**Background**
Bicycle makers and repair shops need a low-cost replacement crank bearing: a sealed cartridge bottom bracket that screws into the frame and carries two square-taper cranks. A mechanic fits it once and replaces it whole when it wears. We expect to sell 200,000 a year. We make bicycle and light vehicle parts, with presses, moulding, machining, heat treatment, welding and finishing in house, and regular suppliers of castings, forgings, bar, tube, bearings, seals and fasteners.

**Goals**
- Never needs adjusting or greasing.
- Carries 1,000 N on either pedal, and 300 N of side thrust, without lasting damage.
- Turns with less than 0.1 N m of drag after fitting.
- Weighs no more than 380 g without crank bolts.
- Costs no more than 4 euros ex works.

**Constraints**
- Frame shell: 68 mm wide, give or take 0.5 mm, threaded 1.370 in x 24 TPI, left-hand on the drive side. At least 7 mm of full thread must engage at each end.
- Cranks: JIS square taper, 12.65 mm across the flats at the tip, 2 degrees a face, at least 15 mm of flat. Shaft length 124.5 mm.
- The shaft's right tip stands 29.5 mm from the shell's right face, within 1 mm, to place the chainring.
- M8 x 1 crank bolts reach up to 17 mm into the shaft. A puller pushing on the shaft's end removes the crank.
- Cranks are 170 mm long. The pedal's middle lies 63 mm beyond the shaft's tip. The chainring has 32 teeth (65 mm radius) on a 47.5 mm chain line.
- Nothing that stands still may project more than 5 mm from the shell's faces or exceed 45 mm in diameter, so that the cranks and chainring clear it.
- Fitted with the common 20-tooth cartridge tool at 50 N m.
- Used in rain and road spray from -20 to +60 °C. Water also runs down inside the frame's tubes.

# The design

**What the pedals and chain do to the shaft**

1. *Torque.* 1,000 N on a 170 mm crank gives 170 N m. From the left pedal, all of it crosses the shaft to the chainring. The chain then pulls with 170 / 0.065 = 2,615 N.

2. *Bearing loads.* With bearing centres 51 mm apart, a pedal load 125 mm from the middle puts 1,000 x 150.8 / 51 = 2.96 kN on the nearer bearing. The chain, 22 mm outside the right bearing, adds 2,615 x 73 / 51 = 3.74 kN there, at right angles. The right bearing sees up to 4.8 kN and the left 3.2 kN.

**Bearings inside a threaded hole**

3. *Sealed ball bearings, bought.* Loose balls between cups and cones are cheap, but need adjusting and greasing. Larger bearings outside the shell would suit the load, but one 10 mm wide can't fit in the 5 mm allowed there. So both go inside.

4. *Size 16 x 31 x 10 mm.* The cup's thread root is 33.6 mm across, which leaves a 1.3 mm wall around a 31 mm bearing. A 32 mm bearing would leave under 0.8 mm. The static rating is about 2.9 kN, so a hard standing start exceeds it. This is the main compromise, and it fails the brief: before release, both ends need bearings with a static rating above 4.8 kN on the right and 3.2 kN on the left, and higher still if wider bearings bring their centres closer than 51 mm. Their room, sealing and price are still open.

5. *Bearings far apart.* A wide span lowers the pedal's reaction. The cups measure 73 mm overall. Each spends 5 mm on tool splines and 1 mm on a shoulder, which leaves 41 mm between the bearings. No room remains for an extra dust seal.

**Clamping the unit without squeezing the balls**

6. *One flanged cup, one plain.* The right cup's flange, 40 mm across and 3.5 mm thick, stops on the shell and fixes the chainring's position. The left cup has no flange. It stops on the left outer ring and so absorbs the shell's width error; its face stands 1 to 2 mm proud.

7. *A steel sleeve between the outer rings.* With friction at 0.12, 50 N m clamps with 50,000 / (0.17 + 0.12 x 34.2) = 11.7 kN, where 34.2 mm adds the friction radii of the thread and the cup's shoulder. The force runs from ring to sleeve to ring, never across the balls. The sleeve is 30.9 mm outside and 28 mm inside, 134 mm² in section, and shortens by 0.017 mm. Aluminium would shorten by 0.051 mm, which alone uses up the 0.05 mm I allow between inner and outer ring spacings.

8. *The sleeve sets both spacings.* An inner spacer tube would have to match the sleeve's length closely. Instead, a flat ram presses the left bearing's two rings together until the outer one meets the sleeve. The left inner ring stays 0.2 mm clear of its stop, so length errors do not add up.

**A shaft that must not crack**

9. *Solid, carburised 16MnCr5.* Drilling an 8 mm hole through the middle would save only about 30 g, which the mass limit does not need. At the left bearing, 100 N m of bending and 170 N m of torque give 248 and 211 MPa, or 440 MPa combined.

10. *The square is the weakest place.* At the left flats' root, bending is 1,000 N x 80.5 mm = 80.5 N m. Taken as a 13.9 mm round with an 8 mm hole, the section sees 345 MPa in bending and 365 MPa in shear, or 720 MPa combined. Each flat therefore runs out at about 15 degrees through an 8 mm radius, and the hardened case covers the outside. I estimate a local peak of 780 MPa, against breaking strengths of about 2,000 MPa in the case and 1,100 MPa in the core. But the core yields at about 600 MPa, and the stress falls to that only 6.95 x (1 - 600 / 720) = 1.2 mm deep, below a usual case.

11. *Gentle shoulders with acetal stoppers.* A bearing ring resting on a square shoulder clears only a 0.3 mm corner, which is a notch in a bent shaft. The 18 mm middle instead falls to the 16 mm seats by 30 degree cones with 5 mm blends. A 5 mm long stopper covers each blend and gives the ring a square face. Side thrust is held first by the press fits, then by the stoppers.

**Making 200,000 for 4 euros**

12. *Cold forming for shaft and cups.* Turning them from solid bar would waste steel and time. The shaft is thickest in the middle, so both ends extrude; going from 18 to 15.8 mm removes 23% of the area. The cups' splines run straight and open to the end, so they form with the blank.

13. *Steel cups.* A moulded left cup would be cheaper, but 11.7 kN on its 132 mm² shoulder is 89 MPa, too much for ordinary plastics over years. C10C steel forms well and takes zinc.

**Making**

- Shaft: extrude, turn, drill and tap, mill the flats, carburise with the holes plugged, grind seats and shoulders, blacken and oil.
- Stoppers: injection mould in acetal, parted at the wide end.
- Right cup: cold form, then cut seat, flange face and left-hand thread in one chucking; zinc plate.
- Left cup: cold form, thread, hold by the thread and bore; zinc plate.
- Sleeve: turn and part S235 steel from drawn tube, face, polish, zinc plate and passivate black.
- Buy: two sealed bearings, C3 clearance.

**Assembly**

1. Slip a stopper on to each shoulder.
2. Press on the right bearing to a depth stop, where it just meets its stopper.
3. Press the right cup over it, supporting the outer ring.
4. Drop the sleeve into the cup's mouth.
5. Press on the left bearing with a flat ram on both rings until it meets the sleeve.
6. Check drag, play and run-out, then slip on the left cup.

**Check against the brief**

- Shell and thread: met. Full thread engages for 8.6 mm on the right and at least 9.5 mm on the left, allowing for a 1 mm chamfer in the shell's mouth and a shell 0.5 mm too narrow.
- Cranks: met. The shaft is 124.5 mm long and 12.65 mm across the flats at the tip, with 2 degrees a face; each flat is straight for 16.6 mm, against 15 mm.
- Right tip: met, 29.35 mm from the shell's face.
- Bolts and puller: met. Thread is 20 mm deep and the end face is open.
- Projection and diameter: met, 3.5 mm and 40 mm.
- Tool at 50 N m: met. The splines' flanks bear about 25 MPa.
- 1,000 N on a pedal: not shown for the shaft's yield, which needs a deeper case or a stronger core, still to be worked out; fatigue to be tested; missed for the bearings, which are loaded beyond their static rating. Hard use shortens their life.
- 300 N side thrust: to be tested. The press fits should hold 1.3 kN on average, but far less at their loosest: 1.3 x 0.001 / 0.009 = 0.14 kN each. The shaft could then slip 0.2 mm to its left stopper, so the seats must be ground larger or that gap closed.
- Drag: to be tested. About half of the right bearings may run with a few microns of preload after tightening; if they drag too much, the right cup's bore must be eased.
- No adjusting or greasing: met by the sealed bearings and fixed spacing.
- Water: to be tested. The sleeve's joints are metal to metal, without seals of their own.
- Temperature: shown only for the bearing seals, rated -20 to +100 °C. Still to be worked out are the grease's drag at -20 °C and the clamp force left at +60 °C in an aluminium shell, which outgrows the steel sleeve.
- Mass: met as drawn, 335 g of the 380 allowed (shaft 180, bearings 56, cups 55, sleeve 43, stoppers 2, rounded); the stronger bearings are yet to be weighed.
- Price: not costed. Cold forming, stock tube, standard bearings and a single length-setting sleeve serve it, but the stronger shaft will raise it and the stronger bearings may.

Other trade-offs:

- The inner rings are only 0.001 to 0.017 mm tight.
- The right cup ranges from 0.025 mm tight to 0.011 mm loose, so a few may slide off by hand before fitting; the packaging must hold them on.
- The left cup has 0.025 to 0.061 mm of play, and its thread and bore are cut in two chuckings.
- At the 1,800 N of mountain riding I expect the left taper to have a finite life, so the unit is not for that use. But it also screws into mountain frames, and a taper that snaps throws the rider: before release, the shaft must be made stronger, at a higher price, and pass a crank fatigue test at 1,800 N. The cranks fix the taper's size and the bolts the hole's depth, so the strength has to come from the steel, its hardening, peening and the shape of the flats' run-outs; which of these are enough is still to be worked out. The model does not have these changes yet: it still shows the weaker shaft and the 16 x 31 x 10 mm bearings.

design.py (build123d, millimetres) builds the pieces and their assembly, and ends with product, the parts list, where each made piece names the folder of its shop programs. Its other words: bodies: what moves as one, the first standing still; joins: how the copies of a body hold; joints: a tree, each at 0 in the pose drawn; stops: copies that meet at the end of a range; order: each copy with the way it comes from, and how far; show: about six seconds of the product at work; stands: false if it is held, hung or bolted down; mounted: what a wall, door or bench holds; comes_out: pulls right out; part_of: the larger machine; carries: the load of its use; yearly: how many are made in a year; spec: the ratings, loads, sizes and flows of such a product; tolerances: datums, sizes and fits that matter, by piece.

FILE: design.py
"""Square taper cartridge bottom bracket, 68 x 124.5. Each piece is built about its own z axis."""
from math import ceil, radians, tan

from build123d import *


# Sealed ball bearing 163110-2RS; clearance class C3, 0.018 on average, of which the seats take 0.007 on the left and 0.012 on the right
BEARING_BORE, BEARING_D, BEARING_W = 16, 31, 10
INNER_RING_D, OUTER_RING_BORE, RING_CHAMFER = 20, 27, 0.3
BALL_D, BALL_CIRCLE, BALL_PLAY = 4.76, 23.5, 0.02
SEAL_T, SEAL_RECESS = 0.8, 0.2
SPAN = 41  # between the bearings
END_GAP = 0.2  # the left inner ring stands clear of its stopper, so that the sleeve alone spaces the bearings

# Spindle: z = 0 is its middle
SPINDLE_L, SHANK_D = 124.5, 15.8
MIDDLE_D, SHOULDER_ANGLE, SHOULDER_R = 18, 30, 5  # each shoulder is a cone, ground in one blend with its seat
SEAT_D, SEAT_LEAD = BEARING_BORE + 0.005, 0.6  # k5 bearing seat
SEAT_LIMITS = [-0.004, 0.004]  # the ground seat lies within 16 k5
SQUARE, TAPER = 12.65, 2  # JIS square taper: across the flats at the tip, degrees a face
FLAT_L, RUNOUT_L, RUNOUT_R = 17.5, 4, 8
CORNER_TIP_D, CORNER_ROOT_D, TIP_CHAMFER = 15, 15.4, 0.7
BOLT_D, BOLT_PITCH, BOLT_DEPTH = 8, 1, 20  # M8 x 1 crank bolt
DRILL_D, DRILL_DEPTH, DRILL_POINT = 7, 23, 140
CENTRE_D, CENTRE_ANGLE = 9, 60  # the hole's mouth is the centre for grinding

# Stopper: it sits on a shoulder's blend and gives the inner ring a square face; z = 0 is its wide end
STOPPER_L, STOPPER_D, STOPPER_BORE = 5, 22, BEARING_BORE + 0.1

# Sleeve: z = 0 is its right end; the cups' clamp force shortens it by 0.017, a fifth of the bearings' end play
SLEEVE_D = BEARING_D - 0.1  # both cups slip over it and centre it
SLEEVE_BORE, SLEEVE_CHAMFER = 28, 0.2

# The frame's BSA shell: 68 wide, cycle thread 1.370 in x 24 TPI (BS 811, JIS BC1.37), left-hand on the drive side
SHELL_W, SHELL_THREAD_D, SHELL_PITCH_D, PITCH, THREAD_ANGLE = 68, 34.8, 34.23, 25.4 / 24, 60

# Cups: z = 0 is the outer face; their threads lie open to view and are drawn as cut
THREAD_D, THREAD_PITCH_D, THREAD_ROOT = SHELL_THREAD_D - 0.1, SHELL_PITCH_D - 0.08, 0.2  # plated, 0.05 under the basic pitch diameter
BAND_D, BAND_RAMP, EDGE = 33, 2, 0.2
MOUTH_L = 0.3  # leads the bearing and the sleeve in
LEFT_L, LEFT_THREAD_END, NOSE_D, NOSE_L = 17.5, 12.5, 32.8, 2
LEFT_PROUD = 1.5  # the left cup stands out of the shell by this much
RIGHT_L, RIGHT_THREAD_END = 19.5, 15
FLANGE_D, FLANGE_T, FLANGE_R = 40, 3.5, 0.8
NECK_D, NECK_L, NECK_R = 33.3, 2.2, 1.2  # the radius ends inside the shell's chamfer, so that the flange seats
FLOOR_BORE = 27.5  # a cup's shoulder bears on the outer ring only
LEFT_BORE, RIGHT_BORE = BEARING_D + 0.05, BEARING_D  # zinc closes them by 0.016, to a sliding fit and an M7 seat
BORE_LIMITS = [-0.025, 0]  # both bores are gauged to M7 after plating
SPLINES, SPLINE_MAJOR, SPLINE_MINOR = 20, 31.8, 28.8  # for the 20-tooth cartridge tool
SPLINE_DEPTH, SPLINE_GROOVE, SPLINE_FLANK, SPLINE_R = 5, 3, 80, 0.3
LEAD_IN_D, LEAD_IN_SLOPE = 32, 30  # the teeth are countersunk to guide the tool in

TIP = SPINDLE_L / 2
SHOULDER = (SPAN - END_GAP) / 2 - STOPPER_L
SEAT_END = SPAN / 2 + BEARING_W
SPINDLE_X = END_GAP / 2  # the right stopper bears on its inner ring
CUP_FACE = (LEFT_PROUD + SHELL_W + FLANGE_T) / 2
CUP_FLOOR = CUP_FACE - SEAT_END
NECK_END = FLANGE_T + NECK_L
THREAD_DEPTH = (THREAD_D - THREAD_PITCH_D + (PITCH / 2 - THREAD_ROOT) / tan(radians(THREAD_ANGLE / 2))) / 2
DRILL_TIP = DRILL_DEPTH + DRILL_D / 2 / tan(radians(DRILL_POINT / 2))
LEAD_IN_DEPTH = (LEAD_IN_D - FLOOR_BORE) / 2 * tan(radians(LEAD_IN_SLOPE))
AXIS_Z = FLANGE_D / 2


def cone_length(d):
    """How far a shoulder's cone runs from the spindle's middle diameter down to d."""
    return (MIDDLE_D - d) / 2 / tan(radians(SHOULDER_ANGLE))


# (r, z) of the turned spindle, from its tip to its shoulder
SEAT_ROOT = (SEAT_D / 2, SHOULDER + cone_length(SEAT_D))
SPINDLE_END = [
    (CORNER_TIP_D / 2 - TIP_CHAMFER, TIP),
    (CORNER_TIP_D / 2, TIP - TIP_CHAMFER),
    (CORNER_ROOT_D / 2, TIP - FLAT_L),
    (SHANK_D / 2, TIP - FLAT_L - RUNOUT_L),
    (SHANK_D / 2, SEAT_END + SEAT_LEAD),
    (SEAT_D / 2, SEAT_END),
    SEAT_ROOT,
    (MIDDLE_D / 2, SHOULDER),
]
# (distance from the axis, z) of a flat's tip, its root and the end of its run-out
FLAT_TIP = (SQUARE / 2, TIP)
FLAT_ROOT = (SQUARE / 2 + FLAT_L * tan(radians(TAPER)), TIP - FLAT_L)
FLAT_RUNOUT = (SEAT_D / 2, TIP - FLAT_L - RUNOUT_L)
# (r, z) of the right cup, from its thread to the flange's rim
NECK = [
    (THREAD_D / 2, NECK_END + (THREAD_D - NECK_D) / 2),
    (NECK_D / 2, NECK_END),
    (NECK_D / 2, FLANGE_T),
    (FLANGE_D / 2 - EDGE, FLANGE_T),
    (FLANGE_D / 2, FLANGE_T - EDGE),
]


def cup_band(thread_end, length):
    """(r, z) of a cup's plain band, from the mouth to the thread."""
    return [(BAND_D / 2 - EDGE, length), (BAND_D / 2, length - EDGE), (BAND_D / 2, thread_end + BAND_RAMP), (THREAD_D / 2, thread_end)]


def cup_bore(bore, length):
    """(r, z) of a cup's inside, from the outer face to the mouth."""
    return [(LEAD_IN_D / 2, 0), (FLOOR_BORE / 2, LEAD_IN_DEPTH), (FLOOR_BORE / 2, CUP_FLOOR), (bore / 2, CUP_FLOOR),
            (bore / 2, length - MOUTH_L), (bore / 2 + EDGE, length)]


def corner(sketch, r, z):
    """The vertex of a sketch at (r, z)."""
    return sketch.vertices().sort_by_distance((r, z, 0))[0]


def tool_socket():
    """The section of the splines by which a cup is tightened."""
    with BuildSketch(mode=Mode.PRIVATE) as socket:
        Circle(SPLINE_MINOR / 2)
        with PolarLocations((SPLINE_MINOR + SPLINE_MAJOR) / 4, SPLINES):
            Trapezoid(SPLINE_GROOVE, SPLINE_GROOVE, SPLINE_FLANK, rotation=-90)
        with Locations(Rot(Z=180 / SPLINES)):
            Circle(SPLINE_MAJOR / 2, mode=Mode.INTERSECT)
        fillet(socket.vertices(), SPLINE_R)
    return socket.sketch


def thread_groove(start, end, lefthand):
    """The turns of the shell thread's groove, from z = start to past z = end."""
    root, height = THREAD_D / 2 - THREAD_DEPTH, THREAD_DEPTH + 0.05
    mouth = THREAD_ROOT + 2 * height * tan(radians(THREAD_ANGLE / 2))
    with BuildPart(mode=Mode.PRIVATE) as turn:
        with BuildLine():
            Helix(PITCH, PITCH, root, lefthand=lefthand)
        with BuildSketch(Plane.XZ):
            Polygon((root, -THREAD_ROOT / 2), (root + height, -mouth / 2), (root + height, mouth / 2), (root, THREAD_ROOT / 2), align=None)
        sweep(is_frenet=True)
    return [Pos(Z=start + k * PITCH) * turn.part for k in range(ceil((end - start) / PITCH))]


def make_spindle():
    with BuildPart() as spindle:
        with BuildSketch(Plane.XZ) as section:
            Polygon((0, TIP), *SPINDLE_END, (MIDDLE_D / 2, 0), (0, 0), align=None)
            fillet(corner(section, *SEAT_ROOT), SHOULDER_R)
        revolve(axis=Axis.Z)
        # four tapered flats, each with a blended run-out
        for k in range(4):
            with BuildSketch(Plane.XZ.rotated((0, 0, 90 * k))) as flat:
                Polygon(FLAT_TIP, FLAT_ROOT, FLAT_RUNOUT, (SEAT_D / 2, TIP), align=None)
                fillet(corner(flat, *FLAT_ROOT), RUNOUT_R)
            extrude(amount=SHANK_D / 2, both=True, mode=Mode.SUBTRACT)
        # hole for the crank bolt
        with Locations((0, 0, TIP)):
            CounterSinkHole(BOLT_D / 2, CENTRE_D / 2, BOLT_DEPTH, CENTRE_ANGLE)
            Hole(DRILL_D / 2, DRILL_DEPTH)
        with Locations((0, 0, TIP - DRILL_TIP)):
            Cone(0, DRILL_D / 2, DRILL_TIP - DRILL_DEPTH, align=(Align.CENTER, Align.CENTER, Align.MIN), mode=Mode.SUBTRACT)
        mirror(about=Plane.XY)
    return spindle.part


def make_stopper():
    root = (STOPPER_BORE / 2, cone_length(STOPPER_BORE))
    with BuildPart() as stopper:
        with BuildSketch(Plane.XZ) as section:
            Polygon((MIDDLE_D / 2, 0), (STOPPER_D / 2, 0), (INNER_RING_D / 2, STOPPER_L), (STOPPER_BORE / 2, STOPPER_L), root, align=None)
            fillet(corner(section, *root), SHOULDER_R)
        revolve(axis=Axis.Z)
    return stopper.part


def make_right_cup():
    with BuildPart() as cup:
        with BuildSketch(Plane.XZ) as section:
            Polygon(*cup_bore(RIGHT_BORE, RIGHT_L), *cup_band(RIGHT_THREAD_END, RIGHT_L), *NECK, (FLANGE_D / 2, 0), align=None)
            fillet(corner(section, FLANGE_D / 2, 0), FLANGE_R)
            fillet(corner(section, NECK_D / 2, FLANGE_T), NECK_R)
        revolve(axis=Axis.Z)
        for turn in thread_groove(NECK_END - PITCH / 2, RIGHT_THREAD_END + BAND_RAMP, lefthand=True):
            add(turn, mode=Mode.SUBTRACT)
        extrude(tool_socket(), SPLINE_DEPTH, mode=Mode.SUBTRACT)
    return cup.part


def make_left_cup():
    with BuildPart() as cup:
        with BuildSketch(Plane.XZ):
            Polygon(*cup_bore(LEFT_BORE, LEFT_L), *cup_band(LEFT_THREAD_END, LEFT_L), (THREAD_D / 2, NOSE_L), (NOSE_D / 2, 0), align=None)
        revolve(axis=Axis.Z)
        for turn in thread_groove(0, LEFT_THREAD_END + BAND_RAMP, lefthand=False):
            add(turn, mode=Mode.SUBTRACT)
        extrude(tool_socket(), SPLINE_DEPTH, mode=Mode.SUBTRACT)
    return cup.part


def make_sleeve():
    with BuildPart() as sleeve:
        with BuildSketch():
            Circle(SLEEVE_D / 2)
            Circle(SLEEVE_BORE / 2, mode=Mode.SUBTRACT)
        extrude(amount=SPAN)
        chamfer(sleeve.edges().filter_by(GeomType.CIRCLE).group_by(SortBy.RADIUS)[-1], SLEEVE_CHAMFER)
    return sleeve.part


def make_bearing_inner_ring():
    with BuildPart() as ring:
        with BuildSketch():
            Circle(INNER_RING_D / 2)
            Circle(BEARING_BORE / 2, mode=Mode.SUBTRACT)
        extrude(amount=BEARING_W)
        chamfer(ring.edges().filter_by(GeomType.CIRCLE).group_by(SortBy.RADIUS)[0], RING_CHAMFER)
        with Locations((0, 0, BEARING_W / 2)):
            Torus(BALL_CIRCLE / 2, BALL_D / 2 + BALL_PLAY, mode=Mode.SUBTRACT)
    return ring.part


def make_bearing_outer_ring():
    with BuildPart() as ring:
        with BuildSketch():
            Circle(BEARING_D / 2)
            Circle(OUTER_RING_BORE / 2, mode=Mode.SUBTRACT)
        extrude(amount=BEARING_W)
        chamfer(ring.edges().filter_by(GeomType.CIRCLE).group_by(SortBy.RADIUS)[-1], RING_CHAMFER)
        with Locations((0, 0, BEARING_W / 2)):
            Torus(BALL_CIRCLE / 2, BALL_D / 2)
    return ring.part


def make_bearing_seal():
    with BuildPart() as seal:
        with BuildSketch():
            Circle(OUTER_RING_BORE / 2)
            Circle(INNER_RING_D / 2, mode=Mode.SUBTRACT)
        extrude(amount=SEAL_T)
    return seal.part


def on_axis(x, way=1):
    """A place on the crank axis, with the piece's z along +x (way 1) or -x (way -1)."""
    return Location((x, 0, AXIS_Z), (0, 90 * way, 0))


if __name__ == "__main__":
    stopper, inner, outer, seal = make_stopper(), make_bearing_inner_ring(), make_bearing_outer_ring(), make_bearing_seal()
    bearings = (SPAN / 2, -SEAT_END)
    assembly = Compound(children=[
        on_axis(SPINDLE_X) * make_spindle(),  # Spindle-1
        *[on_axis(SPINDLE_X + way * SHOULDER, way) * stopper for way in (1, -1)],  # Stopper
        on_axis(SPAN / 2, -1) * make_sleeve(),  # Sleeve-1
        on_axis(CUP_FACE, -1) * make_right_cup(),  # Right cup-1
        on_axis(-CUP_FACE) * make_left_cup(),  # Left cup-1
        *[on_axis(x) * inner for x in bearings],  # Bearing inner ring
        *[on_axis(x) * outer for x in bearings],  # Bearing outer ring
        *[on_axis(x + z) * seal for x in bearings for z in (SEAL_RECESS, BEARING_W - SEAL_RECESS - SEAL_T)],  # Bearing seal
    ])

BEARING = f"sealed ball bearing 163110-2RS C3, {BEARING_BORE} x {BEARING_D} x {BEARING_W}"
RIGHT_BEARING = ["Bearing inner ring-1", "Bearing outer ring-1", "Bearing seal-1", "Bearing seal-2"]
LEFT_BEARING = ["Bearing inner ring-2", "Bearing outer ring-2", "Bearing seal-3", "Bearing seal-4"]
RIGHT, LEFT = [1, 0, 0], [-1, 0, 0]
RIDER, CRANK_L, PEDAL_OFFSET = 1000, 170, 63  # newtons on a pedal; its middle from the axis and beyond the tip
CHAINRING_R, CHAIN_LINE = 65, 47.5  # 32 teeth
CLAMP = 11700  # newtons from the left cup at 50 N m, greased
SEATS = [[SEAT_D / 2, 0, way * (SEAT_END - BEARING_W / 2)] for way in (1, -1)]
RIGHT_SEAT, LEFT_SEAT = ([bore / 2, 0, CUP_FLOOR + BEARING_W / 2] for bore in (RIGHT_BORE, LEFT_BORE))

product = {
    "name": "Square taper cartridge bottom bracket 68 x 124.5",
    "yearly": 200000,
    "part_of": "bicycle",
    "stands": False,
    "mounted": ["Right cup-1", "Left cup-1"],  # both screw into the frame's shell
    "pieces": {
        # carburised all over, with the bolt holes plugged so that their threads stay tough
        "Spindle": {"folder": "spindle", "material": "case-hardening steel 16MnCr5", "finish": "blackened steel"},
        "Stopper": {"folder": "stopper", "material": "acetal (POM)", "finish": "black plastic"},
        "Sleeve": {"folder": "sleeve", "material": "mild steel S235", "finish": "gloss black zinc"},
        "Right cup": {"folder": "right_cup", "material": "cold-heading steel C10C", "finish": "zinc steel"},
        "Left cup": {"folder": "left_cup", "material": "cold-heading steel C10C", "finish": "zinc steel"},
        "Bearing inner ring": {"bought": BEARING, "material": "bearing steel 100Cr6", "finish": "steel", "grams": 8},
        "Bearing outer ring": {"bought": BEARING, "material": "bearing steel 100Cr6", "finish": "steel", "grams": 19},
        "Bearing seal": {"bought": BEARING, "material": "rubber NBR", "finish": "black rubber", "grams": 0.5},
    },
    "tolerances": {
        "Spindle": {"datums": SEATS[:1], "features": [{"at": seat, "size": SEAT_LIMITS} for seat in SEATS]},
        "Right cup": {"features": [{"at": RIGHT_SEAT, "size": BORE_LIMITS}]},
        "Left cup": {"datums": [[SPLINE_MINOR / 2, 0, CUP_FLOOR], LEFT_SEAT], "features": [{"at": LEFT_SEAT, "size": BORE_LIMITS}]},
    },
    "bodies": {
        "cartridge": ["Right cup-1", "Sleeve-1", *RIGHT_BEARING[1:], *LEFT_BEARING[1:]],
        "spindle": ["Spindle-1", "Stopper-1", "Stopper-2", "Bearing inner ring-1", "Bearing inner ring-2"],
        "left cup": ["Left cup-1"],
    },
    "joins": [
        ["Bearing inner ring-1", "Spindle-1", "press"],
        ["Bearing inner ring-2", "Spindle-1", "press"],
        ["Bearing outer ring-1", "Right cup-1", "press"],
    ],
    "joints": [
        {"name": "pedal", "type": "hinge", "on": "cartridge", "moves": "spindle", "at": [0, 0, AXIS_Z], "axis": RIGHT},
        # off the bicycle the left cup turns and slides freely; in the frame it is a right-hand screw of 24 TPI, held by its 50 N m
        {"name": "unscrew", "type": "turn-slide", "on": "cartridge", "moves": "left cup", "at": [-CUP_FACE, 0, AXIS_Z], "axis": LEFT,
         "range": [0, 45], "comes_out": True},
    ],
    "stops": [{"joint": "unscrew.slide", "at": 0, "between": ["Left cup-1", "Bearing outer ring-2"]}],
    "order": [
        {"put": ["Spindle-1"]},
        {"put": ["Stopper-1"], "from": RIGHT, "travel": 50},
        {"put": ["Stopper-2"], "from": LEFT, "travel": 50},
        # pressed to a depth stop, at which it just meets its stopper
        {"put": RIGHT_BEARING, "from": RIGHT, "travel": 45},
        # the cup goes on with the outer ring supported, and its mouth then centres the sleeve
        {"put": ["Right cup-1"], "from": RIGHT, "travel": 50},
        {"put": ["Sleeve-1"], "from": LEFT, "travel": 85},
        # a flat ram pushes both rings and stops as the outer one meets the sleeve, so the inner rings match any sleeve's length
        {"put": LEFT_BEARING, "from": LEFT, "travel": 45},
        {"put": ["Left cup-1"], "from": LEFT, "travel": 50},
    ],
    "show": [
        {"move": {"pedal": 720}, "seconds": 3.5, "steady": True},
        {"move": {"unscrew.slide": 7 * PITCH, "unscrew.turn": 7 * 360}, "seconds": 1.5},
        {"move": {"unscrew.slide": 0, "unscrew.turn": 0}, "seconds": 1.5},
    ],
    "carries": [{"on": ["Spindle-1"], "newtons": RIDER}],
    "spec": {
        "size": [SPINDLE_L, FLANGE_D, FLANGE_D],
        "grams": 335,
        "mates": [["Spindle-1", "M8x1"], ["Right cup-1", "1.370-24 LH"], ["Left cup-1", "1.370-24"]],
        "loads": [
            # the rider stands on the left pedal, and the chainring takes the torque; the cranks belong to the bicycle
            {"on": "Spindle-1", "newtons": RIDER, "way": [0, 0, -1], "at": [-TIP - PEDAL_OFFSET, 0, AXIS_Z]},
            {"joint": "pedal", "newton_metres": RIDER * CRANK_L / 1000},
            # the chain pulls the chainring to the rear
            {"on": "Spindle-1", "newtons": round(RIDER * CRANK_L / CHAINRING_R), "way": [0, -1, 0], "at": [CHAIN_LINE, 0, AXIS_Z]},
            # the left cup clamps the outer rings and the sleeve
            {"on": "Bearing outer ring-2", "newtons": CLAMP, "way": RIGHT, "at": [-SEAT_END, 0, AXIS_Z]},
        ],
    },
}
